**Kick-off: rail-mounted barn inspection robot**

Our customer rents monitoring equipment to pig and poultry farms. It wants a robot that runs on a short rail above a hospital pen and sends video and air readings to staff day and night. Sets move between farms, get knocked and leaned on, and are refitted by people who have never seen them before.

We need 100 sets a year, each a robot with its rail and hangers.

- **Site:** a bay 2.3 m long. The beam has two pairs of M8 fixings, 50 mm apart along the rail, with the pairs 1.75 m apart. The rail is level.
- **Room:** at most 300 mm wide and 450 mm below the rail's underside. Useful travel is at least 1.3 m.
- **Joint:** later sites will have longer lines, so this set must include a rail joint that the robot crosses.
- **Mass:** at most 20 kg for the whole set.
- **Supply:** 24 V DC ±10 %, 80 W in running.
- **Motion:** travel at 0.5 m/s. The camera turns without end at 100°/s and looks from 15° up to straight down at 70°/s.
- **Readings:** zoom video, sound, temperature, humidity, ammonia and carbon dioxide, sent by Wi-Fi.
- **Abuse:** a 400 N downward pull on the instrument housing, and running into the rail's end at full speed.
- **Safety:** a stop button on the robot, and obstacle sensing in both directions.
- **Environment:** 0 to 40 °C, ammonia, dust, dew and drips. The set is covered for pressure washing.
- **Service:** one fitter reaches the fuse, main electronics and travel drive with the robot on its rail.

The aim is €3,500 a set for parts and labour. We are a small farm-equipment builder. Tooling may cost €60,000, spread over five years, and two fitters assemble everything with hand tools.

The designer's answer:

## What the pen asks of the robot

I allow 11.1 kg for the robot, about 110 N. With the 400 N pull, the wheels must carry 510 N.

Reaching 0.5 m/s in 0.25 s takes 11.1 × 2 = 22 N. With 10 N allowed for rolling, brushes and dirt, travel needs 32 N. A run into the end brings ½ × 11.1 × 0.5² = 1.39 J, plus the motor's own inertia.

## Moving and feeding it on a dirty rail

| Choice | Alternative | Why the alternative loses |
|---|---|---|
| Rack and pinion | Driven wheels | The heavier wheel pair carries at most 94 N; at a wet friction of 0.2 that gives 19 N, not 32 N |
| Conductor bars | Battery | 12 h × 80 W = 960 Wh, about 6 kg, which takes the set past 20 kg |
| Conductor bars | Cable in one loop | Fed from the rail's end, the loop for 1.57 m of travel hangs nearly 0.8 m, past the 450 mm limit |
| Sealed box below the body | All electronics in the body | The body is pierced for wheels and pinion, so the sensors would share its drips |
| Moulded hull | Printed hull | An estimated €250 each, against a €15,000 tool spread over 500 hulls, €30 each |

The camera hangs under the box, so it sees all round. The long nose ahead of it holds drive and boards.

## A rail that carries wheels, rack and power

The rail is a 56 × 60 mm aluminium I. The wheels run on its lower flange, the rack slides into a dovetail below, and two hooks on the web hold the conductor cover.

With 510 N in the middle of a 1,750 mm span, the moment is 223 N m. With I ≈ 480,000 mm⁴ the stress is 14 MPa and the sag 1.7 mm.

The joint lies under a hanger, whose clamps grip both lengths. The front wheels cross its 0.3 mm gap.

## Wheels that hold the mesh

Two carriers stand 300 mm apart on one milled beam of stainless steel, 64 × 8 mm. The box hangs 255 mm from the front axles, so the rear pair takes 510 × 255/300 = 434 N, or 217 N a wheel if the pull is centred.

- **Axle:** the wheel's middle is 10 mm from the cheek. At the hollow spigot, 2,170 N mm / 42.6 mm³ = 51 MPa.
- **Cheek screws:** 2,170 / 4 = 543 N of prying, shared by two M4.
- **Beam:** at the post holes, 17,600 N mm / 427 mm³ = 41 MPa.

The pinion's tips stand 0.70 mm from the rack's roots. Acetal pads 0.5 mm under the rail stop the robot's rise first, and a shim sets that gap. Steel pins beside the wheels catch the robot if a wheel breaks.

## Force and torque at each axis

- **Travel:** 3,000 rpm / 16 on a 60 mm pinion gives 0.59 m/s, and the driver is set to hold the robot to 0.5 m/s. The 40 W gearmotor is rated at 49 N at the rack and 98 N at its peak, against 32 N needed. A 1:1 belt on 18 teeth (14.3 mm radius) pulls 49 × 30/14.3 = 103 N. Two 6001 bearings hold the pinion shaft.
- **Pan:** about 1.4 kg at 60 mm radius, brought to 100°/s in 0.2 s, takes 0.04 N m plus friction. A 0.12 N m stepper with a 4:1 belt is rated at 0.35 N m. Two 6804 bearings carry the hollow spindle, whose slip ring allows endless turning.
- **Tilt:** a 0.6 kg head 20 mm off balance takes 0.12 N m. A 0.07 N m stepper with a 4:1 belt is rated at 0.2 N m. A pin in a slot stops the head just under 4° past each end, the pin's play included.

The rail is level, so travel has no holding brake.

## Keeping the barn out

The box's 2 mm cord has 1.55 mm of room, a squeeze of 22 %. Probes and vent sit on bonded seals. Decks with foam-taped edges cover the body, and its lower shells drain. A cup round the pinion leads drips out. The boards are coated, because two 26 × 2 mm slots leave the hull open to barn air.

## Materials and processes for 100 sets

Most of the tooling budget goes to three injection tools: hull, tail and yoke cover. One tool makes both yoke covers.

| Pieces | Material | Process and what it asks |
|---|---|---|
| Rail, hanger clamps | 6063 | Extruded, sawn, drilled; constant section |
| Conductor cover; bars | PVC; copper | Profile; drawn flat |
| Rack | Acetal | Profile, teeth cut |
| Hangers, end stops | Mild steel | Laser-cut sheet and sawn tube, zinc-coated |
| Beam | Stainless 304 | Milled from plate |
| Cheeks, drive block, box lid, yoke arms | 6061 | Milled; few set-ups |
| Hubs, neck posts, trunnions, pan housing with its spindle, cap and bearing spacer | 6061 | Turned; bearing seats in one chucking |
| Axles | Stainless 17-4 PH | Turned from bar aged to 1,000 MPa yield |
| Drive shaft, pinion, roller spacers | Stainless 303 | Turned; pinion hobbed |
| Tyres | TPU | Turned from tube |
| Chassis, plates, channel, upright, cradle | 5052 | Laser-cut, some bent |
| Hull, tail, yoke covers | ABS | Moulded; 3° at long shut-offs |
| Belly pod | ABS sheet | Thermoformed |
| Rear box | A356 | Sand-cast; sealing faces milled |
| Bell | 5052 | Spun |
| Head, mast, brush holder, neck covers, far channel, small brackets | PA12 | Nylon powder printed |
| Gaskets | EPDM, foam | Laser-cut |
| Splice strip, pad shims, motor slide | Stainless 304 | Laser-cut |
| Brush springs | Stainless 304 | Coiled |
| Lift pads | Acetal | Milled to thickness |
| Decks | ABS sheet | Laser-cut |
| Four boards | FR4 | Etched, coated |

## What we buy

Motors, driver, belts, bearings, guide rollers, brushes, slip ring, 20× zoom block, sensors, radio, stop switch, lamps and seals are bought.

## Leads and the stop circuit

Four brush leads run down the mast to an M12 plug. One trunk cable passes through the neck to the box. Slit grommets let plugs through.

The stop button opens a relay that cuts all three motors and puts a brake resistor across the drive. The resistor's thermal switch and a watchdog open the same relay.

## Building and servicing

1. Build carriers and drive on the bench, then bolt them to the chassis with the boards.
2. Raise tail, neck and box lid, then fix channels, aerial, sensor board and radio to the lid.
3. Build the camera and bolt it under the box. Hang the box on its tether, plug its leads and screw it up.
4. Fit collector, hull, pod and neck cover.
5. Hang the rail and pin rack and cover. Close the feed end, so that the robot can't roll off it. Run the robot on over a flared entry cap with the power off, then close the other end. This takes 2.05 m for rail and feed plus 0.41 m for the robot behind its front wheels, 2.46 m in all. In a bay walled at that height, run it on in the aisle before the rail is hung, close both ends, tie the robot fast and let two fitters lift the set.

Once neck cover and pod are off, the hull drops with the robot on its rail, and bares fuse, boards, driver and belt.

## Check against the brief

- **Bay 2.3 m:** met, 2.09 m over entry cap and nose.
- **Travel 1.3 m:** met, about 1.50 m between limit switches and 1.57 m between buffers.
- **300 wide, 450 below:** met, 250 and 404 mm.
- **M8 fixings:** met, 9 mm holes 50 mm apart in each hanger head, and heads 1,750 mm apart.
- **Joint:** missed in part: of the wheels only the front pair crosses it. It must move 250 mm in from its hanger, where both pairs cross, with a splice worked out for bending and twist. Rack, cover and bars run through in one piece, so longer lines need joints in those too.
- **20 kg:** estimated at 18.8 kg; the steel beam takes 1.1 kg more than one of aluminium would. The new splice adds to that, so the set is to be weighed.
- **24 V, 80 W:** estimated at 3.3 A, 79 W; to be tested. The peak of 5.8 A, 139 W, is above 80 W: either the buyer's supply gives that briefly, which is to be asked, or the driver's current must be capped.
- **Speeds:** 0.59 m/s by ratio at 24 V. At 21.6 V an 18:1 gearbox might leave only 0.47 m/s; the 16:1 gearbox gives 0.47 × 18/16 = 0.53 m/s. At 26.4 V it could reach 0.65 m/s, so the driver holds it to 0.5 m/s. All three are to be tested under load. Camera angles are met: endless pan, and 15° up to 90° down before the stops.
- **400 N pull:** missed at the box's side. For a centred pull the stresses above are low: 51 MPa against the axles' 1,000 MPa yield, and 41 MPa against the beam's 205 MPa or so. At 125 mm out, the robot levers its pads against the rail, 36 mm from the loaded wheels, with (400 × 103 − 110 × 22) / 36 = 1.1 kN. The wheels on that side then carry 1.6 kN, and the rear axle sees about 320 MPa. Stainless 303 yields at some 240 MPa, so the axles are of 17-4 PH, aged to 1,000 MPa yield. Neck, chassis, beam, pads, cheek screws, bearings, tyres, rail flange, the rail's twist and the hangers must still be worked out for the same load. An aluminium beam would sag about 0.5 mm at the pinion; the stainless one sags 0.5 × 70/200 = 0.18 mm. Whether the mesh then holds is still to be checked, with the tyres' sag under the pull added, so the robot must not drive while someone hangs on it.
- **Run into the end:** to be tested. The switches act about 31 mm before the buffers; stopping 1.39 J with 49 N takes 28 mm, and the motor's inertia adds to that, so the robot may still touch the buffers. Their force on end stop and screws must be worked out first.
- **Readings, stop button, obstacle sensing:** all are fitted; readings by day and the button are met. For night video the camera has no lamp, so its sensitivity must be checked against the pen's light. The obstacle sensors' reach and field, down to the camera, must be worked out against the stopping distance. The only button is on the nose; if a wall there puts it out of reach, the tail needs another.
- **Environment:** missed at the copper bars; the rest is to be tested. The yoke covers only shed drips. Ammonia attacks polycarbonate, so the pod is formed from ABS sheet. With dew it also corrodes copper, so the open bars need a conducting plating that withstands both, or another metal. The closed head's 5 W must be worked out for 40 °C.
- **Service:** met. The camera needs the bench, and replacing pan bearings breaks a bond. Refitting by newcomers isn't shown; it needs printed steps and a trial.
- **€3,500 and €60,000:** not costed. Three injection tools, like yoke covers, printed small covers and cut metal serve them. Parts, labour and all tools, with the dies for rail, clamps, cover and rack, must be costed before release.

## A joint that only the front wheels cross

The model that follows has neither the moved joint with its splice, nor joints in rack, cover and bars, nor whatever the pieces from neck to hangers and the mesh turn out to need under a pull at the box's side. All of them hold up its release, as do the other open points above.

design.py (build123d, millimetres) builds the pieces and their assembly, and ends with product, the parts list, where each made piece names the folder of its shop programs. Its other words: bodies: what moves as one, the first standing still; joins: how the copies of a body hold; joints: a tree, each at 0 in the pose drawn; stops: copies that meet at the end of a range; couples: gears, screws, belts and cables; springs: their two ends; cables: drawn only; order: each copy with the way it comes from, and how far; show: about six seconds of the product at work; stands: false if it is held, hung or bolted down; mounted: what a wall, door or bench holds; yearly: how many are made in a year; spec: the ratings, loads, sizes and flows of such a product; drives: what moves each axis; tools: tool points with their payload. Part 1 of 5:

FILE: design.py
"""Rail-hung barn inspection robot: rack-driven carriage, sensor box and pan-tilt camera, on a length of its rail."""
import math
from collections import namedtuple
from functools import cache

from build123d import *


# Heights count from the rail's underside and x from the pan axis; the nose points to -x.
RAIL_Z = 404
UP, DOWN, AHEAD, ASTERN, NEAR, FAR = (0, 0, 1), (0, 0, -1), (-1, 0, 0), (1, 0, 0), (0, -1, 0), (0, 1, 0)
SIDES = (-1, 1)
PITCH = {2: 0.4, 2.5: 0.45, 3: 0.5, 4: 0.7, 5: 0.8, 6: 1}
CLEAR = {2: 2.4, 2.5: 2.9, 3: 3.4, 4: 4.5, 5: 5.5, 6: 6.6, 8: 9}
SINK = {2.5: 5.7, 3: 6.8, 4: 9.1}  # ISO 10642 heads
STANDOFF_D, CLINCH_D = 4.2, 6.4
LEAD = 0.5  # lead-in chamfer
PLAY = 0.3  # between printed pieces
DOWEL_FIT, DOWEL_SLOT = 4.03, 1  # of each pair of dowels one stands in a hole, the other in a slot so much longer
END_FLOAT = 0.15  # of a stack of bearings, so that its cover seats
BEARINGS = {"608": (8, 22, 7, 12.5), "6001": (12, 28, 8, 17.1), "6804": (20, 32, 7, 23.8)}  # bore, outside, width, inner ring
SEAL_M5, SEAL_M12 = (5.7, 9, 1), (12.7, 18, 1.5)  # bonded seals: bore, outside, thickness

# ---- Rail
RAIL_W, RAIL_H, FLANGE, WEB, GUSSET, EDGE_GROOVE = 56, 60, 5, 6, 4, 0.5
RAIL_L, STUB_L, JOINT_X, JOINT_GAP = 1800, 220, -785, 0.3
RAIL_FROM, RAIL_TO = JOINT_X - JOINT_GAP - STUB_L, JOINT_X + RAIL_L
END_SCREW_Z = (6, RAIL_H - 6)
MODULE, BACKLASH, RACK_TEETH, RACK_L, RACK_W, RACK_H, RACK_Y = 1, 0.2, 643, 2020, 8, 3.5, 23
DOVE_NECK, DOVE_W, DOVE_H = 4.2, 5.6, 2.4
RACK_FROM, SPRING_PIN, RACK_PIN_Z = RAIL_FROM + 0.1, (2, 5), -0.3
RACK_PIN_X = [math.pi * MODULE * k for k in range(11, RACK_TEETH, 34)]  # over every 34th tooth
STRIP_H, STRIP_FACE, STRIP_BACK, STRIP_FOOT, STRIP_RIB, STRIP_LIP = 22, 14, 5, 2, 1.4, 0.6
BAR_T, BAR_H, POLE_PITCH = 2, 7, 12.2  # a brush may run 1 high or low between the lips
ENTRY_SEAT, ENTRY_RAMP, ENTRY_SLOT, ENTRY_MOUTH, ENTRY_FLOOR = 20, 42, 5.6, 10.6, 4.5
BAR_L, COVER_PIN_X = RAIL_TO - RAIL_FROM - ENTRY_SEAT - 0.5, 20
COVER_L = BAR_L - 4  # pinned at the feed, with room to grow for 40 K
POLE_Z = [RAIL_H / 2 + s * POLE_PITCH / 2 for s in SIDES]
SPLICE_L, SPLICE_W, SPLICE_T, SPLICE_Y, SPLICE_HOLES = 64, 7, 2, -20, 54
HANGER_PITCH = 1750
FOOT_L, FOOT_W, HANGER_T, POST_W, POST_WALL, POST_L = 80, 90, 6, 25, 2, 98
HEAD_L, HEAD_W, HEAD_HOLES = 76, 50, 50
CLAMP_W, CLAMP_H, CLAMP_X, CLAMP_Y = 22, 9, 26, 37
CLAMP_HEEL, CLAMP_RELIEF = 4, 0.5
TAG_D, TAG_T, TAG_HOLDER = 12, 2, (18, 30, 3.5)
STOP_T, STOP_Y, STOP_LOW, FLAG_Y, FLAG_L, FLAG_LOW, FLAG_ROOT = 4, 45, -4, 53, 150, 46, 20
FEED_WINDOW, FEED_SCREW_Y, BUFFER_D, BUFFER_L, BUFFER_Y = (32, 28), 22, 15, 15, 34.5

# ---- Body
WALL, DECK_Z, CHASSIS_T, CREASE_Z, KEEL_Z, DRAFT, DECK_GAP = 3, -10, 4, -62, -71, 1, 1.5
SEAL_TAPE, TAPE_R, DECK_ARCS = 2, 1.9, 11  # the tape is squeezed into the gap round the decks
LEAN = math.tan(math.radians(DRAFT))
SHUT_OFF, INSIDE_R = 3, 1.5  # the draft where a mould's halves shut on each other, and the round in the shells' inside corners
SHUT_LEAN = math.tan(math.radians(SHUT_OFF))
CHASSIS_Z = DECK_Z - WALL
BAY_Z = CHASSIS_Z - CHASSIS_T
SHOULDER_X, HIP_X = -252, 30
NOSE_CURVE = [(0, 1), (0.48, 0.84), (0.71, 0.655), (0.89, 0.4)]  # shares of the nose's length and half width
TAIL_CURVE = [(0, 1), (0.38, 0.75), (0.72, 0.475), (0.94, 0.22)]
FLANK = [(CREASE_Z, 96, -329, 120), (-38, 99.5, -333, 123.5), (DECK_Z, 101.5, -335, 125.5)]  # height, half width, nose, tail
BELLY = [(KEEL_Z, 50, -304, 90), (-69, 69, -312, 101), (-66, 86, -322, 113), FLANK[0]]
NOTCH_X, NOTCH_Y = 41.5, 42
SPLIT_X = -36  # hull and neck part behind the channels
LAMP_X, LAMP_Y, LAMP_Z = -313, 78, -27
LAMP_D, REAR_EYE_D, INLET_D = 10, 12, 12  # their threads
LAMP_POD = [(SHOULDER_X, 100), (LAMP_X, 91), (LAMP_X, 50), (SHOULDER_X, 50)]
LAMP_POD_LOW = (-36, -46)  # its underside, front and back
VENT_X, VENT_L, VENT_H, VENT_Z = -268, 26, 2, -18
BUTTON_X, BUTTON_Z, BUTTON_D, BUTTON_HOLE, BUTTON_WALL = -335, -27, 30, 16, 3.5
REAR_EYE_X, REAR_EYE_Z, INLET_Z = 125.5, -27, -40
SHELL_SCREWS = [(x, s * y) for x, y in ((-283, 55), (-60, 78), (-10, 24), (66, 54)) for s in SIDES]  # four for the hull, four for the tail
DECK_SCREWS, WAIST_SCREWS = SHELL_SCREWS[:4] + SHELL_SCREWS[6:], SHELL_SCREWS[4:6]
GROMMET_XY, GROMMET_D = [(-194, -72), (55, 60.5)], 11  # a four-way PH plug passes
SENSOR_LEAD, TWIN_WAYS = 2.5, (-2, 2)  # each lead fills its own way in a grommet
WAIST_X, WAIST_Y = NOTCH_X + WALL + DECK_GAP, NOTCH_Y - WALL - DECK_GAP
WAIST_TAPE = (-10, 52)  # its ends in x and y, which lap under the tapes of the decks
CHASSIS_EDGE = [(-305, 50), (-280, 78), (-250, 91), (-WAIST_X, 91), (-WAIST_X, WAIST_Y), (WAIST_X, WAIST_Y), (WAIST_X, 78), (66, 66), (88, 52), (99, 42)]  # it floors both carrier windows
POD_NOSE, POD_END, POD_W, POD_H, POD_T, POD_R, POD_DRAFT = -299, -66, 78, 16, 2, 5, 3
POD_SCREW_X, POD_SCREW_Z = (-183, -82), -79
LUG_Y, LUG_L, LUG_T, LUG_H, PILLAR_L, BOSS_D, BOSS_FLOOR = 36.4, 10, 4.2, 12, 40, 9, -65
BOSS_Z = BAY_Z - PILLAR_L
EYE_X, EYE_SCREWS, EYE_LEAD_X, EYE_Z, EYE_PORT = -289, 14, -262, -6, 8
DRAIN_D, TAIL_DRAIN_X = 4, 62
NECK_W, NECK_WALL, NECK_Z, NECK_EDGE = 83, 2.2, -112, 6
CHEEK_NOSE, NECK_TOP_X, NECK_LOW_X, NECK_END = -189, -96, -67, 42
NECK_POSTS, NECK_POST_D, TRUNK_D = [(sx * 25, sy * 22) for sx in SIDES for sy in SIDES], 14, 22
TRUNK_COLLAR, WEEP, WEEP_Y = (2, 5), (6, 2.5), 12  # the collar's wall and height, the weep slots' width and height
BOARD_X, BOARD_Y, BOARD_W, BOARD_HOLES, BOARD_T, BOARD_RISE = -238, 42, 72, 62, 1.6, 12
DRIVER_XY, DRIVER_SIZE, DRIVER_HOLES = (-158, 60), (52, 36, 20), 44
BRAKE_XY, BRAKE_SIZE, BRAKE_HOLES, UNIT_FOOT = (-64, -47), (15, 50, 16), (22, 40), 2.5  # the chassis is the resistor's heat sink

# ---- Wheel carriers; x from the axle, the bumper tab toward -x
CARRIER_X = (-255, 45)
BASE_T, BASE_HALF, EAR_R, ROLLER_X, ROLLER_D, ROLLER_W, SPACER_D = 8, 32, 7, 42, 22, 7, 8
BASE_TOP = CHASSIS_Z + BASE_T
SIDE_PLAY = 0.5  # the rail may be 0.3 over its width; the brushes draw the far rollers against it
ROLLER_Y = (RAIL_W + SIDE_PLAY + ROLLER_D) / 2
BASE_SCREWS = [(sx * 34, sy * 12) for sx in SIDES for sy in SIDES]
BASE_DOWEL_X, CHEEK_SCREW_X, SPINE_SCREW_X = 44, 9, -50
PAD_GAP, PAD_SHIM = 0.5, 0.5  # the shim, 0.3 to 0.8, is chosen for this gap under a gauge rail; the mesh closes at 0.7
PAD, PAD_SCREW_X, PAD_SUNK, PAD_EDGE = (44, 30, -BASE_TOP - PAD_SHIM - PAD_GAP), 14, 0.5, 1
CHEEK_L, CHEEK_T, CHEEK_TOP, TAB_X, TAB_Z, TAB_R, TAB_SLOT, CORNER_R = 60, 5, 46, -51, 23, 11, (14, 3), 3.5
WHEEL_D, WHEEL_W, HUB_D, WHEEL_GAP, AXLE_D, CATCH_AT = 40, 10, 32, 5, 8, (-22, 10)
CATCH_D, WIPER_D = 6, 11  # a felt ring on each catch pin sweeps the track ahead of its wheel
TYRE_SAG = 0.1  # under the robot's weight
AXLE_Z = FLANGE + WHEEL_D / 2 - TYRE_SAG
BRACKET_EDGE = [(-17, 10), (-17, 15), (8, 44), (20, 44), (33, 34), (48, 31), (48, 10)]
BRACKET_LEGS, BRACKET_H, BRACKET_T = [(-10, 16), (25, 20)], 23, 4
READER_AT, READER, READER_HOLES = (16, 32), (20, 18, 12), 10
LIMIT_AT, LIMIT, LIMIT_HOLES = (42, 23), (12, 28, 10), 8
SENSOR_TOP = 44

# ---- Travel drive, all of it
PINION_X, PINION_TEETH, PINION_HUB_D, PINION_HUB_L, PINION_BORE = -165, 60, 22, 10, 10
MESH_PLAY = 0.45  # with the backlash, it lets the robot rise to its pads; contact ratio 1.4, and 1.15 at the worst
PINION_Z = -RACK_H + MODULE - MODULE * PINION_TEETH / 2 - MESH_PLAY
BLOCK_W, BLOCK_L, BLOCK_FACE, BLOCK_LOW, BLOCK_LIP, BLOCK_SCREW_X = 46, 52, -48, 19.5, 3, 18.5
BLOCK_TOP = BAY_Z - PINION_Z
BLOCK_FACE_SCREWS = [(s * BLOCK_SCREW_X, h) for s in SIDES for h in (8, -13)]
BLOCK_TOP_SCREWS, BLOCK_DOWEL, BLOCK_DOWEL_DEEP = (22, 46), 34, 7  # from the block's face, and from its top
MOTOR_PLATE_T, MOTOR_DROP, MOTOR_SPAN, MOTOR_D, MOTOR_L, MOTOR_PILOT, MOTOR_PCD, TENSION = 4, 6.5, 60, 42, 120, 22, 35, 2
MOTOR_X = math.sqrt(MOTOR_SPAN**2 - MOTOR_DROP**2)
SHAFT_END_D, SHAFT_END_L, SHAFT_FLAT = 8, 24, 0.5
Belt = namedtuple("Belt", "pitch width back groove_d groove_in line")  # HTD sections; line: the pitch line above the tips
HTD5, HTD3 = Belt(5, 15, 1.7, 3.2, 0.55, 0.57), Belt(3, 6, 1.2, 1.9, 0.3, 0.38)
DRIVE_TEETH, SMALL_TEETH, LARGE_TEETH = 18, 15, 60  # the drive belt pulls 103 N, and 206 N at the peak
PINION_WINDOW, PULLEY_WINDOW, PULLEY_WINDOW_AT = (56, 11), (24, 23), (PINION_X + 2, -68.5)
WELL_R, WELL_W, WELL_T, WELL_EAR, SPOUT_D = 32.5, 12, 1.5, 2.5, 7
WELL_SCREWS = [(PINION_X + s * 27, RACK_Y - WELL_W) for s in SIDES]

# ---- Rear box, channels and collector
BOX_TOP, BOX_H, BOX_WALL, BOX_FLOOR = -116, 56, 5, 5
BOX_ROWS = [(-BOX_H, 48, 70, 4), (-36, 51.5, 120.5, 13), (-26, 53.3, 124.3, 14), (0, 54, 125, 14)]  # height, half length, half width, corner cut
BOX_ROOM = [(BOX_FLOOR - BOX_H, 42, 69, 4), (-49, 44, 74, 5), (-32, 47, 117, 11), (-24, 48.3, 119.4, 11), (0, 49, 120, 11)]
LID_T, LID_WEB, LID_RIM, REBATE, LID_PLAY = 14, 4, 10, 3.5, 0.15
CORD_D, CORD_Z, CORD_GROOVE = 2, -11, (2.7, 1.4)  # below the box screws; the groove's width and depth
REBATE_STEP, REBATE_STEP_Z, LID_STEP_Z = 0.6, -8, -7.5  # wider above, so that the cord passes the screw holes untouched
BOX_SCREW_Z, BOX_SCREW_Y, MIC_AT = -5, 20, (-10, -38)
BOX_DROP = 60  # on its tether, when its screws are out
MIC_D, MIC_L = 6, 2.7
AIR_Y, AIR_HOLES, AIR_SIZE = 57, 56, (66, 18, 14)
AIR_PORT, PROBE_D, PROBE_IN, PROBE_Y, PROBE_Z = 10, 12, 10, 18, -23
PORT_X, PORT_PAD, PORT_DEEP = 54.5, 22, 7.5  # the milled face of the cast pads, their width, and the thread's length
WING_Y, WING_BOARD, WING_HOLES, AERIAL_Y = 73, (66, 60), (56, 50), 86
CHANNEL_W, CHANNEL_D, CHANNEL_H, CHANNEL_T, CHANNEL_Y = 76, 58.5, 96, 2, 43
CHANNEL_FOOT, FOOT_RELIEF, FOOT_SCREW_X, FOOT_SCREW_Y, INLET_WAY = (56, 27), (3, 6), 16, 62, 21
UPRIGHT_T, UPRIGHT_FACE, UPRIGHT_BACK, UPRIGHT_LOW, UPRIGHT_TOP = 1.5, 99, 58, -115, -30
SLIDE_PLAY = 0.8  # of channel, upright and mast in each other; their screws draw them astern
UPRIGHT_W = CHANNEL_W - 2 * CHANNEL_T - SLIDE_PLAY
MAST_W, MAST_REAR = UPRIGHT_W - 2 * UPRIGHT_T - SLIDE_PLAY, CHANNEL_W / 2 - CHANNEL_T - UPRIGHT_T
MAST_STEP, MAST_TOP, MAST_STEP_X = 22, 41, 26
MAST_LOW, MAST_WALL, MAST_SCREWS, MAST_SLOT = -102, 2.5, [(68, -80), (88, -94)], 10  # the screws go in from astern, under the tail
BRUSH_X, BRUSH, BRUSH_HEAD, BRUSH_LIFT, BRUSH_WEAR = (-21, -1), (12, 4, 36), (15, 6), 4, 10
HOLDER_W, HOLDER_FACE, HOLDER_L, HOLDER_SCREWS = 40, 16, 31, 30
SPRING_D, SPRING_WIRE, SPRING_COILS, SPRING_L, SPRING_FREE = 5, 0.4, 25, 21, 43  # 2 N on a new brush, 1.1 N on a worn one
PLUG_SEAT, PLUG_END = 4, 30  # the collector's plug, from the tail's wall

# ---- Camera; heights from the tilt axis
TILT_Z, MOUNT_ANGLE, PAN_ANGLE, TILT_ANGLE, TILT_UP = -343, 135, 130, 20, 15
BELL_TOP, BELL_T, BELL_FLAT, BELL_HOLE, BELL_CONE = 168.5, 2, 42.6, 62, 12.4
BELL_ARCS = [(6, 90, 45), (75, 45, 18), (260, 18, 6.3)]  # radius, and the slope from upright at its start and end
GASKET_D, GASKET_T = 96, 3
MOUNT_R, MOUNT_HOLE, LIMITER_D = 37, 60, 8
HOUSING_TOP, HOUSING_LOW, HOUSING_D, HOUSING_FLANGE, HOUSING_RECESS, HOUSING_SCREW_R = BELL_TOP - BELL_T, 117, 46, 12.5, 6, 19.5
HOUSING_WAY_R, HOUSING_WAY_D, HOUSING_WAYS = 27, 7, (155, 205)  # one slot, which an eight-way PH plug passes
PAN_BEARING_Z, LIP_D, SHOULDER_D = (119, 140), 29, 23
CAP_TOP, CAP_PLATE, RING_D, RING_L, RING_SCREW_R, RING_STUB = 163, 7, 12.5, 26, 9.5, 6
SPINDLE_TOP, SPINDLE_BORE, SPINDLE_BORE_Z, SPINDLE_PILOT, PAN_PULLEY_Z, PULLEY_W = 151, 14, 135, 14, 101, 7
PAN_PLATE_D, PAN_PLATE_W, PAN_PLATE_T, PAN_SPAN, TILT_SPAN = 128, 84, 4, 43.3, 78.8  # belts of 210 and 276
NEMA14, NEMA11, NEMA_PILOT = (35.2, 28, 26, 3, 4.5), (28.2, 32, 23, 2.5, 3.5), 22  # square, length, holes, thread and its depth
PAN_SHAFT, TILT_SHAFT = 18, 20
SLIDE_T, SLIDE_H, SLIDE_SCREW_DROP, COVER_SCREW_Z = 3, 30, 9.5, 80  # the tilt motor's slide; its screws stand 3 clear of the belt
PTZ_BOARD = [(-26, 12), (-12, 26), (4, 26), (4, 58), (-28, 58), (-52, 40), (-64, 16)]  # one half
PTZ_HOLES, PTZ_RISE, PAN_HOME = [(x, s * y) for x, y in ((-2, 33), (-54, 14)) for s in SIDES], 8, (19, -31)
ARM_W, ARM_T, ARM_Y, ARM_TOP, ARM_SCREW_X, YOKE_PLATE_T, TILT_HOME = 44, 8, 42.5, 95, 17.5, 3, (-13, 32)
TILT_DOWN, TILT_OVER, TILT_FLOAT, STOP_PIN, STOP_PIN_R = 90, 3, 0.5, (4, 14), 22  # the stops lie 3 degrees past the range
JUNCTION, JUNCTION_Y, JUNCTION_HOLES = (28, 12, 16), -24, 18
SPINDLE_SCREWS = [(sx * 16, sy * 4) for sx in SIDES for sy in SIDES]
TRUNNION_PILOT, TRUNNION_BORE, TRUNNION_SCREW_R, TRUNNION_SEAT = 8, 6, 7.2, 55.5
VIDEO_LEAD, POTTING = 2.5, (37, 44)  # potted in the idle trunnion between these distances from the head's middle
YOKE = [(0, 37, 66, 7), (22, 39, 66, 8), (42, 44, 66.5, 13), (55, 51, 68, 26), (64, 62, 72, 48), (70, 73, 77, 68), (75, 79.5, 79.5, 78)]  # height, half length, half width, corner
YOKE_TOP, SKIN, HEAD_GAP, YOKE_SEAM = 90, 2.5, 1.5, 0.1
HEAD_R, HEAD_SIDE, HEAD_FACE, HEAD_SPLIT, GLASS_D, GLASS_T, APERTURE = 61, 41, 52, 20, 50, 2, 40
HEAD_BOSSES = [(sy * 20, sz * 40) for sy in SIDES for sz in SIDES]
HEAD_GASKET_T, HEAD_GASKET_GAP, TRUNNION_CORD, GUIDE_RIB = 1.5, 1, 1.5, 2.5
SEAL_COLLAR, BREATHER_D, BREATHER_Z, MEMBRANE, DESICCANT = (26, 1.7), 3, 25, (10, 0.3), (40, 24, 7)
VISOR, VISOR_W, VISOR_SWEEP = [(51, 31), (50, 48), (33, 56), (24, 54), (30, 31)], 42, 71
VISOR_SCREWS, VISOR_SEAT, VISOR_FOOT, VISOR_SPIGOT, VISOR_BOSS = [(s * 9, 44) for s in SIDES], 34, 37, 6, 10
VISOR_LIP_R = 36  # about the lens; it ends the visor's lower lip 1 thick
CRADLE_T, CRADLE_L, CRADLE_TOP, CRADLE_R, ZOOM_W, ZOOM_X = 3, 44, 14, 8, 50, (-38, 32)
ZOOM_SCREWS = [(sx * 14, sy * 17) for sx in SIDES for sy in SIDES]
VIDEO_W, VIDEO_HOLES = 38, 32

# ---- Holes, shared with the programs
Bore = namedtuple("Bore", "at along d depth through kind pitch sink", defaults=(True, "drill", 0, 0))


def tap(at, along, d, depth, through=True, pitch=0):
    return Bore(at, along, d, depth, through, "tap", pitch or PITCH[d])


def ream(at, along, d, depth, through=True):
    return Bore(at, along, d, depth, through, "ream")


def sunk(at, along, size, depth):
    return Bore(at, along, CLEAR[size], depth, sink=SINK[size])


def at(point, up=UP, x=None):
    """A place whose z axis points along up."""
    return Location(Plane(origin=point, x_dir=x, z_dir=up))


def circle_of(radius, angles):
    return [(radius * math.cos(math.radians(a)), radius * math.sin(math.radians(a))) for a in angles]


def square_of(a, b=None, centre=(0, 0)):
    return [(centre[0] + sx * a / 2, centre[1] + sy * (b or a) / 2) for sx in SIDES for sy in SIDES]


def mirrored(half):
    """An outline from its half on +y."""
    return [*half, *[(x, -y) for x, y in reversed(half)]]


def section(points, plane=Plane.XY, radius=0):
    """A sketch through the points, its corners rounded."""
    with BuildSketch(plane) as s:
        with BuildLine():
            Polyline(*points, close=True)
        make_face()
        if radius:
            fillet(s.vertices(), radius)
    return s.sketch


def turned(profile):
    """The solid of a profile of (radius, z)."""
    with BuildPart() as p:
        revolve(section(profile, Plane.XZ), Axis.Z)
    return p.part


@cache
def cutter(d, depth, through, kind, pitch, sink):
    core = d - pitch if kind == "tap" else d - 0.2 if kind == "ream" else d
    end = depth + {"tap": 3 * pitch + 0.5, "ream": 1, "drill": 0}[kind]
    mouth = [(sink / 2, -1), (sink / 2, 0), (d / 2, (sink - d) / 2)] if sink else [(d / 2, -0.5)]
    if through:
        floor = [(d / 2, depth + 0.5), (0, depth + 0.5)]
    else:
        floor = [(d / 2, depth), *([(core / 2, depth), (core / 2, end)] if core < d else []), (0, end + 0.3 * core)]
    return turned([(0, mouth[0][1]), *mouth, *floor])


def drill(bores):
    """Takes the holes out of the piece that is being built."""
    add([at(b.at, b.along) * cutter(*b[2:]) for b in bores], mode=Mode.SUBTRACT)


def block(x, y, z, mode=Mode.ADD):
    """A box between two sizes on each axis."""
    with Locations([(sum(x) / 2, sum(y) / 2, sum(z) / 2)]):
        Box(abs(x[1] - x[0]), abs(y[1] - y[0]), abs(z[1] - z[0]), mode=mode)


def rods(points, way, d, length, mode=Mode.ADD):
    """Round bosses or pockets that start at the points."""
    with Locations(*[at(p, way) for p in points]):
        Cylinder(d / 2, length, align=(Align.CENTER, Align.CENTER, Align.MIN), mode=mode)


def both(size):
    return -size / 2, size / 2


def folded(points, t, plane=Plane.XY):
    """The section of a sheet whose middle runs through the points, bent to an inside radius of t."""
    with BuildSketch(plane) as s:
        with BuildLine():
            FilletPolyline(*points, radius=1.5 * t)
        trace(line_width=t)
    return s.sketch


def tip_radius(belt, teeth):
    return belt.pitch * teeth / (2 * math.pi) - belt.line


def grooves(belt, teeth):
    return circle_of(tip_radius(belt, teeth) - belt.groove_in, [360 * k / teeth for k in range(teeth)])


def pulley_outline(belt, teeth):
    """HTD grooves: a round root that runs out, without undercut, into rounded tips."""
    tip, root, nose = tip_radius(belt, teeth), belt.groove_d / 2, belt.groove_in
    polar = lambda r, a: Vector(r * math.cos(a), r * math.sin(a))
    step, aside = 2 * math.pi / teeth, 2 * math.asin((root + nose) / 2 / (tip - nose))

    def corner(a, side):
        groove, centre, top = polar(tip - nose, a), polar(tip - nose, a + side * aside), polar(tip, a + side * aside)
        flank = groove + (centre - groove).normalized() * root
        return [flank, centre + (flank + top - centre * 2).normalized() * nose, top]

    edges = []
    for a in [step * k for k in range(teeth)]:
        fall, rise = corner(a, -1)[::-1], corner(a, 1)
        arcs = fall, (fall[-1], polar(tip - nose - root, a), rise[0]), rise, (rise[-1], polar(tip, a + step / 2), corner(a + step, -1)[-1])
        edges += [Edge.make_three_point_arc(*points) for points in arcs]
    return Face(Wire(edges))


def arc_slot(radius, angles, width):
    with BuildSketch() as s:
        SlotArc(Edge.make_three_point_arc(*circle_of(radius, (angles[0], sum(angles) / 2, angles[1]))), width)
    return s.sketch


# ======== Rail and hangers
def rail_outline():
    """The extruded I, as (y, z): a dovetail for the rack below, two hooks for the conductor strip on the near side."""
    y, w, g, mid = RAIL_W / 2, WEB / 2, EDGE_GROOVE, RAIL_H / 2
    quarter = [(y, 0), (y, FLANGE / 2 - g), (y - g, FLANGE / 2), (y, FLANGE / 2 + g), (y, FLANGE), (w + GUSSET, FLANGE), (w, FLANGE + GUSSET)]
    foot, lip = mid - STRIP_H / 2 - STRIP_FOOT - 0.2, mid - STRIP_H / 2 - 0.4
    hook = [(w, foot - 1.8), (STRIP_BACK + 2, foot - 1.8), (STRIP_BACK + 2, lip), (STRIP_BACK + 0.2, lip), (STRIP_BACK + 0.2, foot), (w, foot)]
    flank = lambda low: [*low, *[(a, RAIL_H - b) for a, b in reversed(low)]]
    neck, wide, high = DOVE_NECK / 2 + 0.1, DOVE_W / 2 + 0.12, DOVE_H + 0.1
    dovetail = [(RACK_Y - neck, 0), (RACK_Y - wide, high), (RACK_Y + wide, high), (RACK_Y + neck, 0)]
    return [*dovetail, *flank(quarter), *[(-a, b) for a, b in reversed(flank(quarter + hook))]]


def rail_holes(length):
    """x = 0 is the spliced end; the stub has a negative length."""
    way = math.copysign(1, length)
    splice = abs(SPLICE_HOLES / 2 - (JOINT_GAP if way < 0 else 0))
    pins = [RACK_FROM + x - JOINT_X + JOINT_GAP * (way < 0) for x in RACK_PIN_X]
    web = (length - ENTRY_SEAT / 2, 3.2) if way > 0 else (length + COVER_PIN_X, SPRING_PIN[0])  # for the entry cap's screw, or the cover's pin
    return [tap((way * splice, SPLICE_Y, 0), UP, 3, FLANGE), *[tap((length, 0, z), (-way, 0, 0), 4, 11, False) for z in END_SCREW_Z],
            *[Bore((x, RACK_Y, DOVE_H + 0.1), UP, SPRING_PIN[0], FLANGE - DOVE_H - 0.1) for x in pins if way * x > 0],
            Bore((web[0], WEB / 2, RAIL_H / 2), NEAR, web[1], WEB)]


def make_rail(length=RAIL_L):
    with BuildPart() as p:
        extrude(section(rail_outline(), Plane.YZ), length, dir=ASTERN)
        drill(rail_holes(length))
    return p.part


def make_rail_stub():
    return make_rail(-STUB_L)


def strip_outline():
    """The conductor cover, as (y, z): four ribs, with lips that keep the two bars."""
    mid, lip = RAIL_H / 2, STRIP_BACK + BAR_T + 0.2
    a, b = POLE_Z[0] - BAR_H / 2 - 0.1, POLE_Z[0] + BAR_H / 2 + 0.1
    rib = lambda z, s: [(STRIP_FACE, z), (lip + 1.4, z), (lip + 1.4, z + s * STRIP_LIP), (lip, z + s * STRIP_LIP), (lip, z), (STRIP_BACK, z)]
    foot = mid - STRIP_H / 2 - STRIP_FOOT
    low = [(WEB / 2 + 0.1, foot), (STRIP_BACK, foot), (STRIP_BACK, a - STRIP_RIB), (STRIP_FACE, a - STRIP_RIB),
           *rib(a, 1), *reversed(rib(b, -1)), (STRIP_FACE, b + STRIP_RIB), (STRIP_BACK, b + STRIP_RIB)]
    return [(-y, z) for y, z in [*low, *[(y, RAIL_H - z) for y, z in reversed(low)]]]


COVER_HOLE = Bore((COVER_PIN_X, -WEB / 2 - 0.1, RAIL_H / 2), NEAR, SPRING_PIN[0], STRIP_BACK - WEB / 2 - 0.1)


def make_conductor_cover():
    with BuildPart() as p:
        extrude(section(strip_outline(), Plane.YZ), COVER_L, dir=ASTERN)
        drill([COVER_HOLE])
    return p.part


def make_conductor_bar():
    with BuildPart() as p:
        block((0, BAR_L), both(BAR_T), both(BAR_H))
    return p.part


def make_entry_cap():
    """At the end where the robot is run on: two flared ramps of 15 degrees find the brushes and press them back."""
    mid, bar = RAIL_H / 2, -STRIP_BACK - BAR_T
    foot = [mid + z for z in both(STRIP_H + 2 * STRIP_FOOT)]
    slot = lambda x, z, floor, high: section([(y, z + h * high / 2) for y, h in ((-STRIP_FACE - 1, -1), (floor, -1), (floor, 1), (-STRIP_FACE - 1, 1))], Plane.YZ.offset(x))
    with BuildPart() as p:
        block((-ENTRY_SEAT, 0), (-STRIP_BACK, -WEB / 2), foot)
        block((-ENTRY_SEAT, 0), (-STRIP_FACE, -STRIP_BACK), [mid + z for z in both(STRIP_H)])
        block((0, ENTRY_RAMP), (-STRIP_FACE, ENTRY_FLOOR + 2), foot)
        for z in POLE_Z:
            loft([slot(-ENTRY_SEAT, z, bar, ENTRY_SLOT), slot(0, z, bar, ENTRY_SLOT), slot(ENTRY_RAMP, z, ENTRY_FLOOR, ENTRY_MOUTH)], ruled=True, mode=Mode.SUBTRACT)
        rods([(-ENTRY_SEAT / 2, -WEB / 2, mid)], NEAR, 2.3, STRIP_FACE, Mode.SUBTRACT)
    return p.part


def rack_outline():
    half = [(RACK_W / 2, -RACK_H), (RACK_W / 2, 0), (DOVE_NECK / 2, 0), (DOVE_W / 2, DOVE_H)]
    return [*half, *[(-y, z) for y, z in reversed(half)]]


RACK_HOLES = [Bore((x, 0, DOVE_H), DOWN, SPRING_PIN[0], DOVE_H - RACK_PIN_Z, False) for x in RACK_PIN_X]


def make_rack():
    """Pinned to the rail every 107, it keeps the rail's length in heat and cold, at 5 MPa for 20 K. Each end is the middle of a tooth."""
    pitch, slope = math.pi * MODULE, math.tan(math.radians(20))
    gap = [(s * (pitch / 4 + BACKLASH / 4 - h * slope), h) for s, h in ((-1, -1.2), (-1, 1.25), (1, 1.25), (1, -1.2))]
    gaps = [((k + 0.5) * pitch + x, -RACK_W, (h + 1) * MODULE - RACK_H) for k in range(RACK_TEETH) for x, h in gap]
    with BuildPart() as p:
        extrude(section(rack_outline(), Plane.YZ), RACK_L, dir=ASTERN)
        extrude(Face(Wire.make_polygon([(0, -RACK_W, -RACK_H - 1), *gaps, (RACK_L, -RACK_W, -RACK_H - 1)])), 2 * RACK_W, dir=FAR, mode=Mode.SUBTRACT)
        drill(RACK_HOLES)
    return p.part


def splice_outline():
    with BuildSketch() as s:
        SlotOverall(SPLICE_L, SPLICE_W)
        with GridLocations(SPLICE_HOLES, 0, 2, 1):
            Circle(CLEAR[3] / 2, mode=Mode.SUBTRACT)
    return s.sketch


def make_splice_strip():
    with BuildPart() as p:
        extrude(splice_outline(), SPLICE_T)
    return p.part


FOOT_HOLES = [tap((x, y, HANGER_T), DOWN, 6, HANGER_T) for x, y in square_of(2 * CLAMP_X, 2 * CLAMP_Y)]


def hanger_outline(length, width, holes=()):
    with BuildSketch() as s:
        RectangleRounded(length, width, 3)
        Circle(5, mode=Mode.SUBTRACT)  # drains the post in the zinc bath
        if holes:
            with Locations(*holes):
                Circle(CLEAR[8] / 2, mode=Mode.SUBTRACT)
    return s.sketch


def make_hanger_foot():
    with BuildPart() as p:
        extrude(hanger_outline(FOOT_L, FOOT_W), HANGER_T)
        drill(FOOT_HOLES)
    return p.part


HEAD_BOLTS = [(s * HEAD_HOLES / 2, 0) for s in SIDES]


def make_hanger_head():
    with BuildPart() as p:
        extrude(hanger_outline(HEAD_L, HEAD_W, HEAD_BOLTS), HANGER_T)
    return p.part


def make_hanger_post():
    with BuildPart() as p:
        with BuildSketch():
            RectangleRounded(POST_W, POST_W, 2 * POST_WALL)
            RectangleRounded(POST_W - 2 * POST_WALL, POST_W - 2 * POST_WALL, POST_WALL, mode=Mode.SUBTRACT)
        extrude(amount=POST_L)
    return p.part


def clamp_outline():
    """As (y, z) from the middle of the rail's top. It rocks on its heel, so that the lip squeezes the flange."""
    out, edge = FOOT_W / 2, RAIL_W / 2 + 0.2
    return [(out - CLAMP_W, -CLAMP_H), (out, -CLAMP_H), (out, 0), (out - CLAMP_HEEL, 0), (out - CLAMP_HEEL, -CLAMP_RELIEF), (edge, -CLAMP_RELIEF),
            (edge, -FLANGE), (out - CLAMP_W, -FLANGE)]


CLAMP_HOLES = [Bore((s * CLAMP_X, CLAMP_Y, 0), DOWN, CLEAR[6], CLAMP_H) for s in SIDES]


def make_hanger_clamp():
    with BuildPart() as p:
        extrude(section(clamp_outline(), Plane.YZ), FOOT_L / 2, both=True)
        drill(CLAMP_HOLES)
    return p.part


TAG_Y = SIDE_PLAY / 2 + BASE_HALF + CHEEK_T + BRACKET_H - BRACKET_T - READER[2] / 2  # the reader's track
TAG_Z = -CLAMP_H - TAG_HOLDER[2]


def make_tag_holder():
    """Under a hanger's near clamp; it holds the tag out over the reader, clear of metal."""
    wide, long, _ = TAG_HOLDER
    tip = TAG_Y + wide / 2
    with BuildPart() as p:
        block(both(wide), (tip - long, tip), (TAG_Z, -CLAMP_H))
        fillet(p.edges().filter_by(Axis.Z), 3)
        block(both(wide), (FOOT_W / 2, FOOT_W / 2 + 3), (-CLAMP_H, -FLANGE))
        rods([(0, TAG_Y, TAG_Z)], UP, TAG_D + PLAY, TAG_T, Mode.SUBTRACT)
    return p.part


STOP_HOLES = [*[tap((0, s * BUFFER_Y, TAB_Z), AHEAD, 4, STOP_T) for s in SIDES], *[tap((0, s * FEED_SCREW_Y, RAIL_H / 2), AHEAD, 3, STOP_T) for s in SIDES]]


def make_end_stop():
    """Closes the rail's end and carries the buffers; its long finger trips the limit switch."""
    middle = [(-STOP_T / 2, STOP_Y), (-STOP_T / 2, STOP_T / 2 - FLAG_Y), (FLAG_L, STOP_T / 2 - FLAG_Y)]
    with BuildPart() as p:
        extrude(folded(middle, STOP_T, Plane.XY.offset(STOP_LOW)), RAIL_H - STOP_LOW, dir=UP)
        block((FLAG_ROOT, FLAG_L), (-FLAG_Y, 0), (STOP_LOW, FLAG_LOW), Mode.SUBTRACT)
        with BuildSketch(Plane.YZ):
            with Locations((0, RAIL_H / 2)):
                Rectangle(*FEED_WINDOW)
            with Locations(*[(0, z) for z in END_SCREW_Z]):
                Circle(CLEAR[4] / 2)
        extrude(amount=-STOP_T, mode=Mode.SUBTRACT)
        drill(STOP_HOLES)
    return p.part


# ======== Wheel carriers
EAR_X = [c + s * ROLLER_X for c in CARRIER_X for s in SIDES]
BASE_ENDS = (EAR_X[0] - EAR_R, EAR_X[-1] + EAR_R)
CARRIER_SCREWS = [*[(c + x, y) for c in CARRIER_X for x, y in BASE_SCREWS], *[(SPINE_SCREW_X, y) for _, y in BASE_SCREWS[:2]]]
BLOCK_SCREWS = [(PINION_X + s * BLOCK_SCREW_X, BLOCK_FACE + z) for s in SIDES for z in BLOCK_TOP_SCREWS]
BASE_DOWELS = [(CARRIER_X[0] + BASE_DOWEL_X, 0), (CARRIER_X[1] - BASE_DOWEL_X, 0)]


def base_outline():
    with BuildSketch() as s:
        with Locations((sum(BASE_ENDS) / 2, 0)):
            Rectangle(BASE_ENDS[1] - BASE_ENDS[0], 2 * BASE_HALF)
        with Locations(*[(x, 0) for x in EAR_X]):
            SlotCenterToCenter(2 * ROLLER_Y, 2 * EAR_R, rotation=90)
        fillet([v for v in s.vertices() if EAR_X[0] < v.X < EAR_X[-1] and math.isclose(abs(v.Y), BASE_HALF)], CORNER_R)
    return s.sketch


def dowel_slot(centre, plane=Plane.XY):
    """It points along the rail, at the other dowel, and so only keeps the piece from turning."""
    with BuildSketch(plane) as s:
        with Locations(centre):
            SlotCenterToCenter(DOWEL_SLOT, DOWEL_FIT)
    return s.sketch


def pinion_window():
    with BuildSketch() as s:
        with Locations((PINION_X, RACK_Y)):
            RectangleRounded(*PINION_WINDOW, CORNER_R)
    return s.sketch


BASE_HOLES = [*[Bore((x, y, 0), DOWN, CLEAR[5], BASE_T) for x, y in CARRIER_SCREWS],
              *[Bore((x, y, 0), DOWN, 12, BASE_T) for x, y in NECK_POSTS],
              ream((*BASE_DOWELS[0], 0), DOWN, DOWEL_FIT, BASE_T),
              *[tap((x, s * ROLLER_Y, 0), DOWN, 5, BASE_T) for x in EAR_X for s in SIDES],
              *[tap((c + s * PAD_SCREW_X, 0, 0), DOWN, 3, BASE_T) for c in CARRIER_X for s in SIDES]]
BASE_JIG_HOLES = [*[tap((x, y, -BASE_T / 2), (0, -y, 0), 4, 9, False) for c in CARRIER_X for x, y in square_of(2 * CHEEK_SCREW_X, 2 * BASE_HALF, (c, 0))],
                  *[sunk((x, y, 0), DOWN, 4, BASE_T) for x, y in BLOCK_SCREWS + WAIST_SCREWS]]


def make_carrier_base():
    """One beam under both carriers. Screwed to chassis and drive block, it keeps the pinion in its rack."""
    with BuildPart() as p:
        extrude(base_outline(), BASE_T, dir=DOWN)
        extrude(pinion_window(), BASE_T, dir=DOWN, mode=Mode.SUBTRACT)
        extrude(dowel_slot(BASE_DOWELS[1]), BASE_T, dir=DOWN, mode=Mode.SUBTRACT)
        drill(BASE_HOLES + BASE_JIG_HOLES)
    return p.part


def cheek_outline():
    """Along the rail and up from its underside."""
    with BuildSketch() as s:
        with Locations((0, CHASSIS_Z)):
            Rectangle(CHEEK_L, CHEEK_TOP - CHASSIS_Z, align=(Align.CENTER, Align.MIN))
        with Locations((TAB_X / 2, TAB_Z)):
            SlotCenterToCenter(-TAB_X, 2 * TAB_R)
        fillet([v for v in s.vertices() if math.isclose(abs(v.X), CHEEK_L / 2)], CORNER_R)
    return s.sketch


def tab_slot():
    with BuildSketch() as s:
        with Locations((TAB_X, TAB_Z)):
            SlotOverall(*TAB_SLOT, rotation=90)
    return s.sketch


CHEEK_HOLES = [ream((0, AXLE_Z, CHEEK_T), DOWN, AXLE_D, CHEEK_T), ream((*CATCH_AT, CHEEK_T), DOWN, CATCH_D - 0.02, CHEEK_T),
               *[Bore((s * CHEEK_SCREW_X, BASE_TOP - BASE_T / 2, CHEEK_T), DOWN, CLEAR[4], CHEEK_T) for s in SIDES],
               *[tap((x, y, CHEEK_T), DOWN, 4, CHEEK_T) for x, y in BRACKET_LEGS]]


def make_cheek():
    with BuildPart() as p:
        extrude(cheek_outline(), CHEEK_T, dir=UP)
        extrude(tab_slot(), CHEEK_T, dir=UP, mode=Mode.SUBTRACT)
        drill(CHEEK_HOLES)
    return p.part


# The wheel's pieces stand on the cheek's inner face, z toward the web.
WHEEL_END = WHEEL_GAP + WHEEL_W
WHEEL_SEAT = WHEEL_END - BEARINGS["608"][2]
AXLE_SPIGOT, AXLE_END, CLIP_GROOVE = CHEEK_T - 0.5, WHEEL_END + 2, (6, 0.75)  # DIN 6799 clip 6
AXLE_SHAPE = [(3.49, -AXLE_SPIGOT), (3.99, LEAD - AXLE_SPIGOT), (3.99, 0), (6, 0), (6, WHEEL_SEAT), (3.995, WHEEL_SEAT), (3.995, AXLE_END - LEAD), (3.495, AXLE_END)]
AXLE_HOLE = tap((0, 0, -AXLE_SPIGOT), UP, 5, 10, False)


def make_axle():
    with BuildPart() as p:
        revolve(section([(0, -AXLE_SPIGOT), *AXLE_SHAPE, (0, AXLE_END)], Plane.XZ), Axis.Z)
        with BuildSketch(Plane.XY.offset(WHEEL_END)):
            Circle(AXLE_D)
            Circle(CLIP_GROOVE[0] / 2, mode=Mode.SUBTRACT)
        extrude(amount=CLIP_GROOVE[1], mode=Mode.SUBTRACT)
        drill([AXLE_HOLE])
    return p.part


HUB_OUT = [(HUB_D / 2, WHEEL_GAP), (HUB_D / 2, WHEEL_END - LEAD), (HUB_D / 2 - LEAD, WHEEL_END)]
HUB_IN = [(9.5, WHEEL_GAP), (9.5, WHEEL_SEAT), (11.02, WHEEL_SEAT), (11.02, WHEEL_END - LEAD), (11.52, WHEEL_END)]  # 608 seat, F8, for retaining compound


def make_wheel_hub():
    with BuildPart() as p:
        revolve(section(HUB_OUT + HUB_IN[::-1], Plane.XZ), Axis.Z)
    return p.part


TYRE_IN = HUB_D + 0.1


def make_tyre():
    """Bore and tread are turned together, and it runs true within 0.1 on its hub."""
    with BuildPart() as p:
        with BuildSketch(Plane.XY.offset(WHEEL_GAP)):
            Circle(WHEEL_D / 2)
            Circle(TYRE_IN / 2, mode=Mode.SUBTRACT)
        extrude(amount=WHEEL_W)
    return p.part


SPACER_OUT = [(SPACER_D / 2, BASE_TOP), (SPACER_D / 2, -0.3), (SPACER_D / 2 - 0.3, 0)]
SPACER_HOLE = Bore((0, 0, 0), DOWN, 5.1, -BASE_TOP)


def make_roller_spacer():
    with BuildPart() as p:
        revolve(section([(0, BASE_TOP), *SPACER_OUT, (0, 0)], Plane.XZ), Axis.Z)
        drill([SPACER_HOLE])
    return p.part


PAD_HOLES = [Bore((s * PAD_SCREW_X, 0, PAD[2]), DOWN, CLEAR[3], PAD[2], sink=SINK[3] + 2 * PAD_SUNK) for s in SIDES]


def pad_outline():
    with BuildSketch() as s:
        RectangleRounded(*PAD[:2], 4)
    return s.sketch


def make_lift_pad():
    with BuildPart() as p:
        extrude(pad_outline(), PAD[2])
        chamfer(p.edges().group_by(Axis.Z)[-1], PAD_EDGE)
        drill(PAD_HOLES)
    return p.part


def shim_outline():
    with BuildSketch() as s:
        add(pad_outline())
        with GridLocations(2 * PAD_SCREW_X, 0, 2, 1):
            Circle(CLEAR[3] / 2, mode=Mode.SUBTRACT)
    return s.sketch


def make_pad_shim():
    with BuildPart() as p:
        extrude(shim_outline(), PAD_SHIM)
    return p.part


READER_SCREWS = [(READER_AT[0] + s * READER_HOLES / 2, READER_AT[1]) for s in SIDES]
LIMIT_SCREWS = [(LIMIT_AT[0], LIMIT_AT[1] + s * LIMIT_HOLES / 2) for s in SIDES]


def make_sensor_bracket():
    """Stands on the cheek's outer face; tag reader and limit switch hang behind its plate."""
    with BuildPart() as p:
        extrude(section(BRACKET_EDGE, Plane.XY.offset(BRACKET_H), 1.5), BRACKET_T, dir=DOWN)
        rods([(x, y, 0) for x, y in BRACKET_LEGS], UP, 10, BRACKET_H)
        drill([Bore((x, y, BRACKET_H), DOWN, CLEAR[4], BRACKET_H) for x, y in BRACKET_LEGS])
        rods([(x, y, BRACKET_H) for x, y in BRACKET_LEGS], DOWN, 8, 2.5, Mode.SUBTRACT)
        drill([Bore((x, y, BRACKET_H), DOWN, CLEAR[3], BRACKET_T) for x, y in READER_SCREWS + LIMIT_SCREWS])
    return p.part


# ======== Travel drive; z runs from the block's face across the rail to the far side, x ahead, y up
BLOCK_SEAT = BLOCK_L - BLOCK_LIP
BLOCK_BORES = (BEARINGS["6001"][1] + 0.01, 24)  # 6001 seat, H7, and the lip behind it
BLOCK_FACE_HOLES = [tap((x, y, 0), UP, 4, 9, False) for x, y in BLOCK_FACE_SCREWS]
BLOCK_TOP_HOLES = [*[tap((s * BLOCK_SCREW_X, BLOCK_TOP, z), NEAR, 4, 9, False) for s in SIDES for z in BLOCK_TOP_SCREWS],
                   ream((BLOCK_SCREW_X, BLOCK_TOP, BLOCK_DOWEL), NEAR, DOWEL_FIT, BLOCK_DOWEL_DEEP, False)]


def block_outline():
    with BuildSketch() as s:
        with Locations((0, (BLOCK_TOP - BLOCK_LOW) / 2)):
            RectangleRounded(BLOCK_W, BLOCK_TOP + BLOCK_LOW, 1.5)
    return s.sketch


def block_slot():
    return dowel_slot((-BLOCK_SCREW_X, BLOCK_DOWEL), Plane.XZ.offset(-BLOCK_TOP))


def make_drive_block():
    seat, lip = BLOCK_BORES[0] / 2, BLOCK_BORES[1] / 2
    with BuildPart() as p:
        extrude(block_outline(), BLOCK_L, dir=UP)
        revolve(section([(0, 0), (seat + 0.3, 0), (seat, 0.3), (seat, BLOCK_SEAT), (lip, BLOCK_SEAT), (lip, BLOCK_L), (0, BLOCK_L)], Plane.XZ), Axis.Z, mode=Mode.SUBTRACT)
        extrude(block_slot(), BLOCK_DOWEL_DEEP, dir=NEAR, mode=Mode.SUBTRACT)
        drill(BLOCK_FACE_HOLES + BLOCK_TOP_HOLES)
    return p.part


MOTOR_AT = (-MOTOR_X, -MOTOR_DROP)
GEARBOX_SCREWS = circle_of(MOTOR_PCD / 2, range(0, 360, 90))  # a key reaches all four past the belt
MOTOR_SCREWS = [(MOTOR_AT[0] + x, MOTOR_AT[1] + y) for x, y in GEARBOX_SCREWS]


def motor_plate_outline():
    """Shuts the bearings in; its slots tension the belt."""
    left, top = MOTOR_AT[0] - MOTOR_D / 2 - 4, BLOCK_TOP - 0.5
    low = MOTOR_AT[1] - MOTOR_D / 2 - 3
    with BuildSketch() as s:
        add(section([(BLOCK_W / 2 + 1, -BLOCK_LOW), (BLOCK_W / 2 + 1, top), (left, top), (left, low), (-BLOCK_W / 2 - 12, low), (-BLOCK_W / 2, -BLOCK_LOW)], radius=4))
        Circle(BLOCK_BORES[1] / 2, mode=Mode.SUBTRACT)
        with Locations(*BLOCK_FACE_SCREWS):
            Circle(CLEAR[4] / 2, mode=Mode.SUBTRACT)
        with Locations(MOTOR_AT):
            SlotCenterToCenter(TENSION, MOTOR_PILOT + 0.3, mode=Mode.SUBTRACT)
        with Locations(*MOTOR_SCREWS):
            SlotCenterToCenter(TENSION, CLEAR[4], mode=Mode.SUBTRACT)
    return s.sketch


def make_motor_plate():
    with BuildPart() as p:
        extrude(motor_plate_outline(), MOTOR_PLATE_T, dir=UP)
    return p.part

PINION_FROM = RACK_Y - RACK_W / 2 - PINION_HUB_L - BLOCK_FACE
SHAFT_TO = PINION_FROM + PINION_HUB_L + RACK_W
SHAFT_SEAT_R, SHAFT_BEARINGS = 6.005, (END_FLOAT, BLOCK_SEAT - BEARINGS["6001"][2])  # m5
SHAFT_COLLAR = (END_FLOAT + BEARINGS["6001"][2], SHAFT_BEARINGS[1])
SHAFT_SHAPE = [(3.49, -SHAFT_END_L), (3.99, LEAD - SHAFT_END_L), (3.99, -LEAD), (SHAFT_SEAT_R - LEAD, -LEAD), (SHAFT_SEAT_R, 0), (SHAFT_SEAT_R, SHAFT_COLLAR[0]),
               (7.5, SHAFT_COLLAR[0]), (7.5, SHAFT_COLLAR[1]), (SHAFT_SEAT_R, SHAFT_COLLAR[1]), (SHAFT_SEAT_R, BLOCK_SEAT), (5.9, BLOCK_SEAT + LEAD), (5.9, PINION_FROM),
               (4.99, PINION_FROM), (4.99, SHAFT_TO - LEAD), (4.49, SHAFT_TO)]
PULLEY_FROM, PULLEY_HUB = -MOTOR_PLATE_T - 1, 6
SHAFT_FLATS = [(SHAFT_END_D / 2 - SHAFT_FLAT, PULLEY_FROM - PULLEY_HUB / 2), (PINION_BORE / 2 - SHAFT_FLAT, PINION_FROM + PINION_HUB_L / 2)]  # height, middle
FLAT_W = 6


def make_drive_shaft():
    with BuildPart() as p:
        revolve(section([(0, -SHAFT_END_L), *SHAFT_SHAPE, (0, SHAFT_TO)], Plane.XZ), Axis.Z)
        for high, z in SHAFT_FLATS:
            block((high, high + 2), both(PINION_BORE), (z - FLAT_W / 2, z + FLAT_W / 2), Mode.SUBTRACT)
    return p.part


def gear_outline(teeth):
    """Involute teeth of 20 degrees, one of them on +x."""
    pitch = MODULE * teeth / 2
    base, involute = pitch * math.cos(math.radians(20)), lambda a: math.tan(a) - a
    half = lambda r: (math.pi * MODULE / 2 - BACKLASH / 2) / (2 * pitch) + involute(math.radians(20)) - involute(math.acos(base / r))
    radii = (pitch - 1.25 * MODULE, pitch, pitch + MODULE)
    flank = lambda k, s: [(r * math.cos(a), r * math.sin(a)) for r in radii for a in [2 * math.pi * k / teeth + s * half(r)]]
    edges = []
    for k in range(teeth):
        rise, fall = flank(k, -1), flank(k, 1)[::-1]
        edges += [Edge.make_three_point_arc(*rise), Edge.make_line(rise[-1], fall[0]), Edge.make_three_point_arc(*fall), Edge.make_line(fall[-1], flank(k + 1, -1)[0])]
    return Face(Wire(edges))


PINION_TIP = MODULE * (PINION_TEETH / 2 + 1)
PINION_SET = tap((PINION_HUB_D / 2, 0, PINION_HUB_L / 2), AHEAD, 4, (PINION_HUB_D - PINION_BORE) / 2 + 0.5)
PINION_IN = [(PINION_BORE / 2 + LEAD, 0), (PINION_BORE / 2, LEAD), (PINION_BORE / 2, PINION_HUB_L + RACK_W)]


def make_pinion():
    with BuildPart() as p:
        rods([(0, 0, 0)], UP, PINION_HUB_D, PINION_HUB_L)
        extrude(Pos(0, 0, PINION_HUB_L) * gear_outline(PINION_TEETH), RACK_W, dir=UP)
        revolve(section([(0, 0), *PINION_IN, (0, PINION_IN[-1][1])], Plane.XZ), Axis.Z, mode=Mode.SUBTRACT)
        drill([PINION_SET])
    return p.part


def well_outline(r, y):
    """A U about the pinion's axis, up to the chassis."""
    with BuildSketch(Plane.XZ.offset(-y)) as s:
        with BuildLine():
            ThreePointArc((PINION_X - r, PINION_Z), (PINION_X, PINION_Z - r), (PINION_X + r, PINION_Z))
            Polyline((PINION_X + r, PINION_Z), (PINION_X + r, BAY_Z), (PINION_X - r, BAY_Z), (PINION_X - r, PINION_Z))
        make_face()
    return s.sketch


def make_pinion_well():
    """A cup round the pinion; what drips in from the rack leaves by its spout, through keel and pod."""
    near, floor = RACK_Y - WELL_W / 2, PINION_Z - WELL_R
    with BuildPart() as p:
        extrude(well_outline(WELL_R + WELL_T, near - WELL_T), WELL_W + 2 * WELL_T, dir=FAR)
        for x, y in WELL_SCREWS:
            block((x - 5, x + 5), (y - 5, near), (BAY_Z - WELL_EAR, BAY_Z))
        rods([(PINION_X, RACK_Y, floor)], DOWN, SPOUT_D, floor - KEEL_Z + 1)
        extrude(well_outline(WELL_R, near), WELL_W, dir=FAR, mode=Mode.SUBTRACT)
        extrude(well_outline(PINION_HUB_D / 2 + 1, near), WELL_T, dir=NEAR, mode=Mode.SUBTRACT)
        rods([(PINION_X, RACK_Y, floor + 1)], DOWN, DRAIN_D, floor - KEEL_Z + 2, Mode.SUBTRACT)
        drill([Bore((x, y, BAY_Z), DOWN, CLEAR[3], WELL_EAR) for x, y in WELL_SCREWS])
    return p.part


# ======== Chassis and covers
DOWEL_XY = [*BASE_DOWELS, *[(PINION_X + s * BLOCK_SCREW_X, BLOCK_FACE + BLOCK_DOWEL) for s in SIDES]]
BAY_POSTS = [p for s in SIDES for p in square_of(BOARD_HOLES, centre=(BOARD_X, s * BOARD_Y))]
DRIVER_SCREWS = square_of(DRIVER_SIZE[0] - 10, DRIVER_HOLES, DRIVER_XY)
BRAKE_SCREWS = square_of(*BRAKE_HOLES, BRAKE_XY)[1:3]  # on one diagonal
CHASSIS_HOLES = [*[ream((x, y, 0), DOWN, 3.98, CHASSIS_T) for x, y in DOWEL_XY],
                 *[Bore((x, y, 0), DOWN, CLINCH_D, CHASSIS_T) for x, y in CARRIER_SCREWS],
                 *[Bore((x, y, 0), DOWN, STANDOFF_D, CHASSIS_T) for x, y in BAY_POSTS],
                 *[tap((x, y, 0), DOWN, 3, CHASSIS_T) for x, y in DRIVER_SCREWS + BRAKE_SCREWS + WELL_SCREWS]]


def chassis_outline():
    with BuildSketch() as s:
        add(section(mirrored(CHASSIS_EDGE)[::-1], radius=SEAL_TAPE))
        add(pinion_window(), mode=Mode.SUBTRACT)
        with Locations(PULLEY_WINDOW_AT):
            RectangleRounded(*PULLEY_WINDOW, CORNER_R, mode=Mode.SUBTRACT)
        for points, d in ((SHELL_SCREWS + BLOCK_SCREWS, CLEAR[4]), (NECK_POSTS, CLEAR[6]), (GROMMET_XY, GROMMET_D)):
            with Locations(*points):
                Circle(d / 2, mode=Mode.SUBTRACT)
    return s.sketch


def make_chassis():
    with BuildPart() as p:
        extrude(chassis_outline(), CHASSIS_T, dir=DOWN)
        drill(CHASSIS_HOLES)
    return p.part


def plan(z, half, nose, tail, inset=0):
    """The body's outline at one height: a round nose, straight flanks and a boat tail."""
    half, nose, tail = half - inset, nose + inset, tail - inset

    def end(root, tip, shares):
        side = [(root + (tip - root) * a, half * b) for a, b in shares]
        return [*side, (tip, 0), *[(x, -y) for x, y in reversed(side)]]

    with BuildSketch(Plane.XY.offset(z)) as s:
        with BuildLine():
            Spline(*end(SHOULDER_X, nose, NOSE_CURVE))
            Line((SHOULDER_X, -half), (HIP_X, -half))
            Spline(*end(HIP_X, tail, TAIL_CURVE)[::-1])
            Line((HIP_X, half), (SHOULDER_X, half))
        make_face()
    return s.sketch


def notch_outline(inset=0, radius=0):
    with BuildSketch(Plane.XY.offset(DECK_Z)) as s:
        with GridLocations(0, 2 * (NOTCH_Y + 40), 1, 2):
            Rectangle(2 * (NOTCH_X + inset), 2 * (40 + inset))
        if radius:
            fillet(s.vertices(), radius)
    return s.sketch


def brow_outline(side, inset=0):
    (back, wide), (front, narrow), (_, root), _ = LAMP_POD
    points = [(x, side * y) for x, y in ((back, wide - inset), (front + inset, narrow - inset), (front + inset, root), (back, root))]
    return section(points[::side], Plane.XY.offset(DECK_Z))


def below(edges, z):
    return [e for e in edges if e.center().Z < z - 1]


def brow(side, inset=0):
    """It carries a lamp: a flat face, a flat flank and an underside that falls toward the shoulder."""
    with BuildPart() as p:
        extrude(brow_outline(side, inset), -40, taper=DRAFT)
        extrude(section([(LAMP_X, DECK_Z + 1), (LAMP_X, LAMP_POD_LOW[0] + inset), (SHOULDER_X, LAMP_POD_LOW[1] + inset), (SHOULDER_X, DECK_Z + 1)], Plane.XZ), 120, both=True, mode=Mode.INTERSECT)
        if inset:  # the corner under the lamp stays free for its nut
            fillet([e for e in below(p.edges(), DECK_Z) if abs(e.center().Y) > LAMP_Y and e.center().X < SHOULDER_X - 1], INSIDE_R)
    return p.part


def on_wall(point, out):
    """A place on an upright wall of the hull, which leans by its draft; y is up."""
    return at(point, Vector(out) - Vector(UP) * LEAN, Vector(UP).cross(Vector(out)))
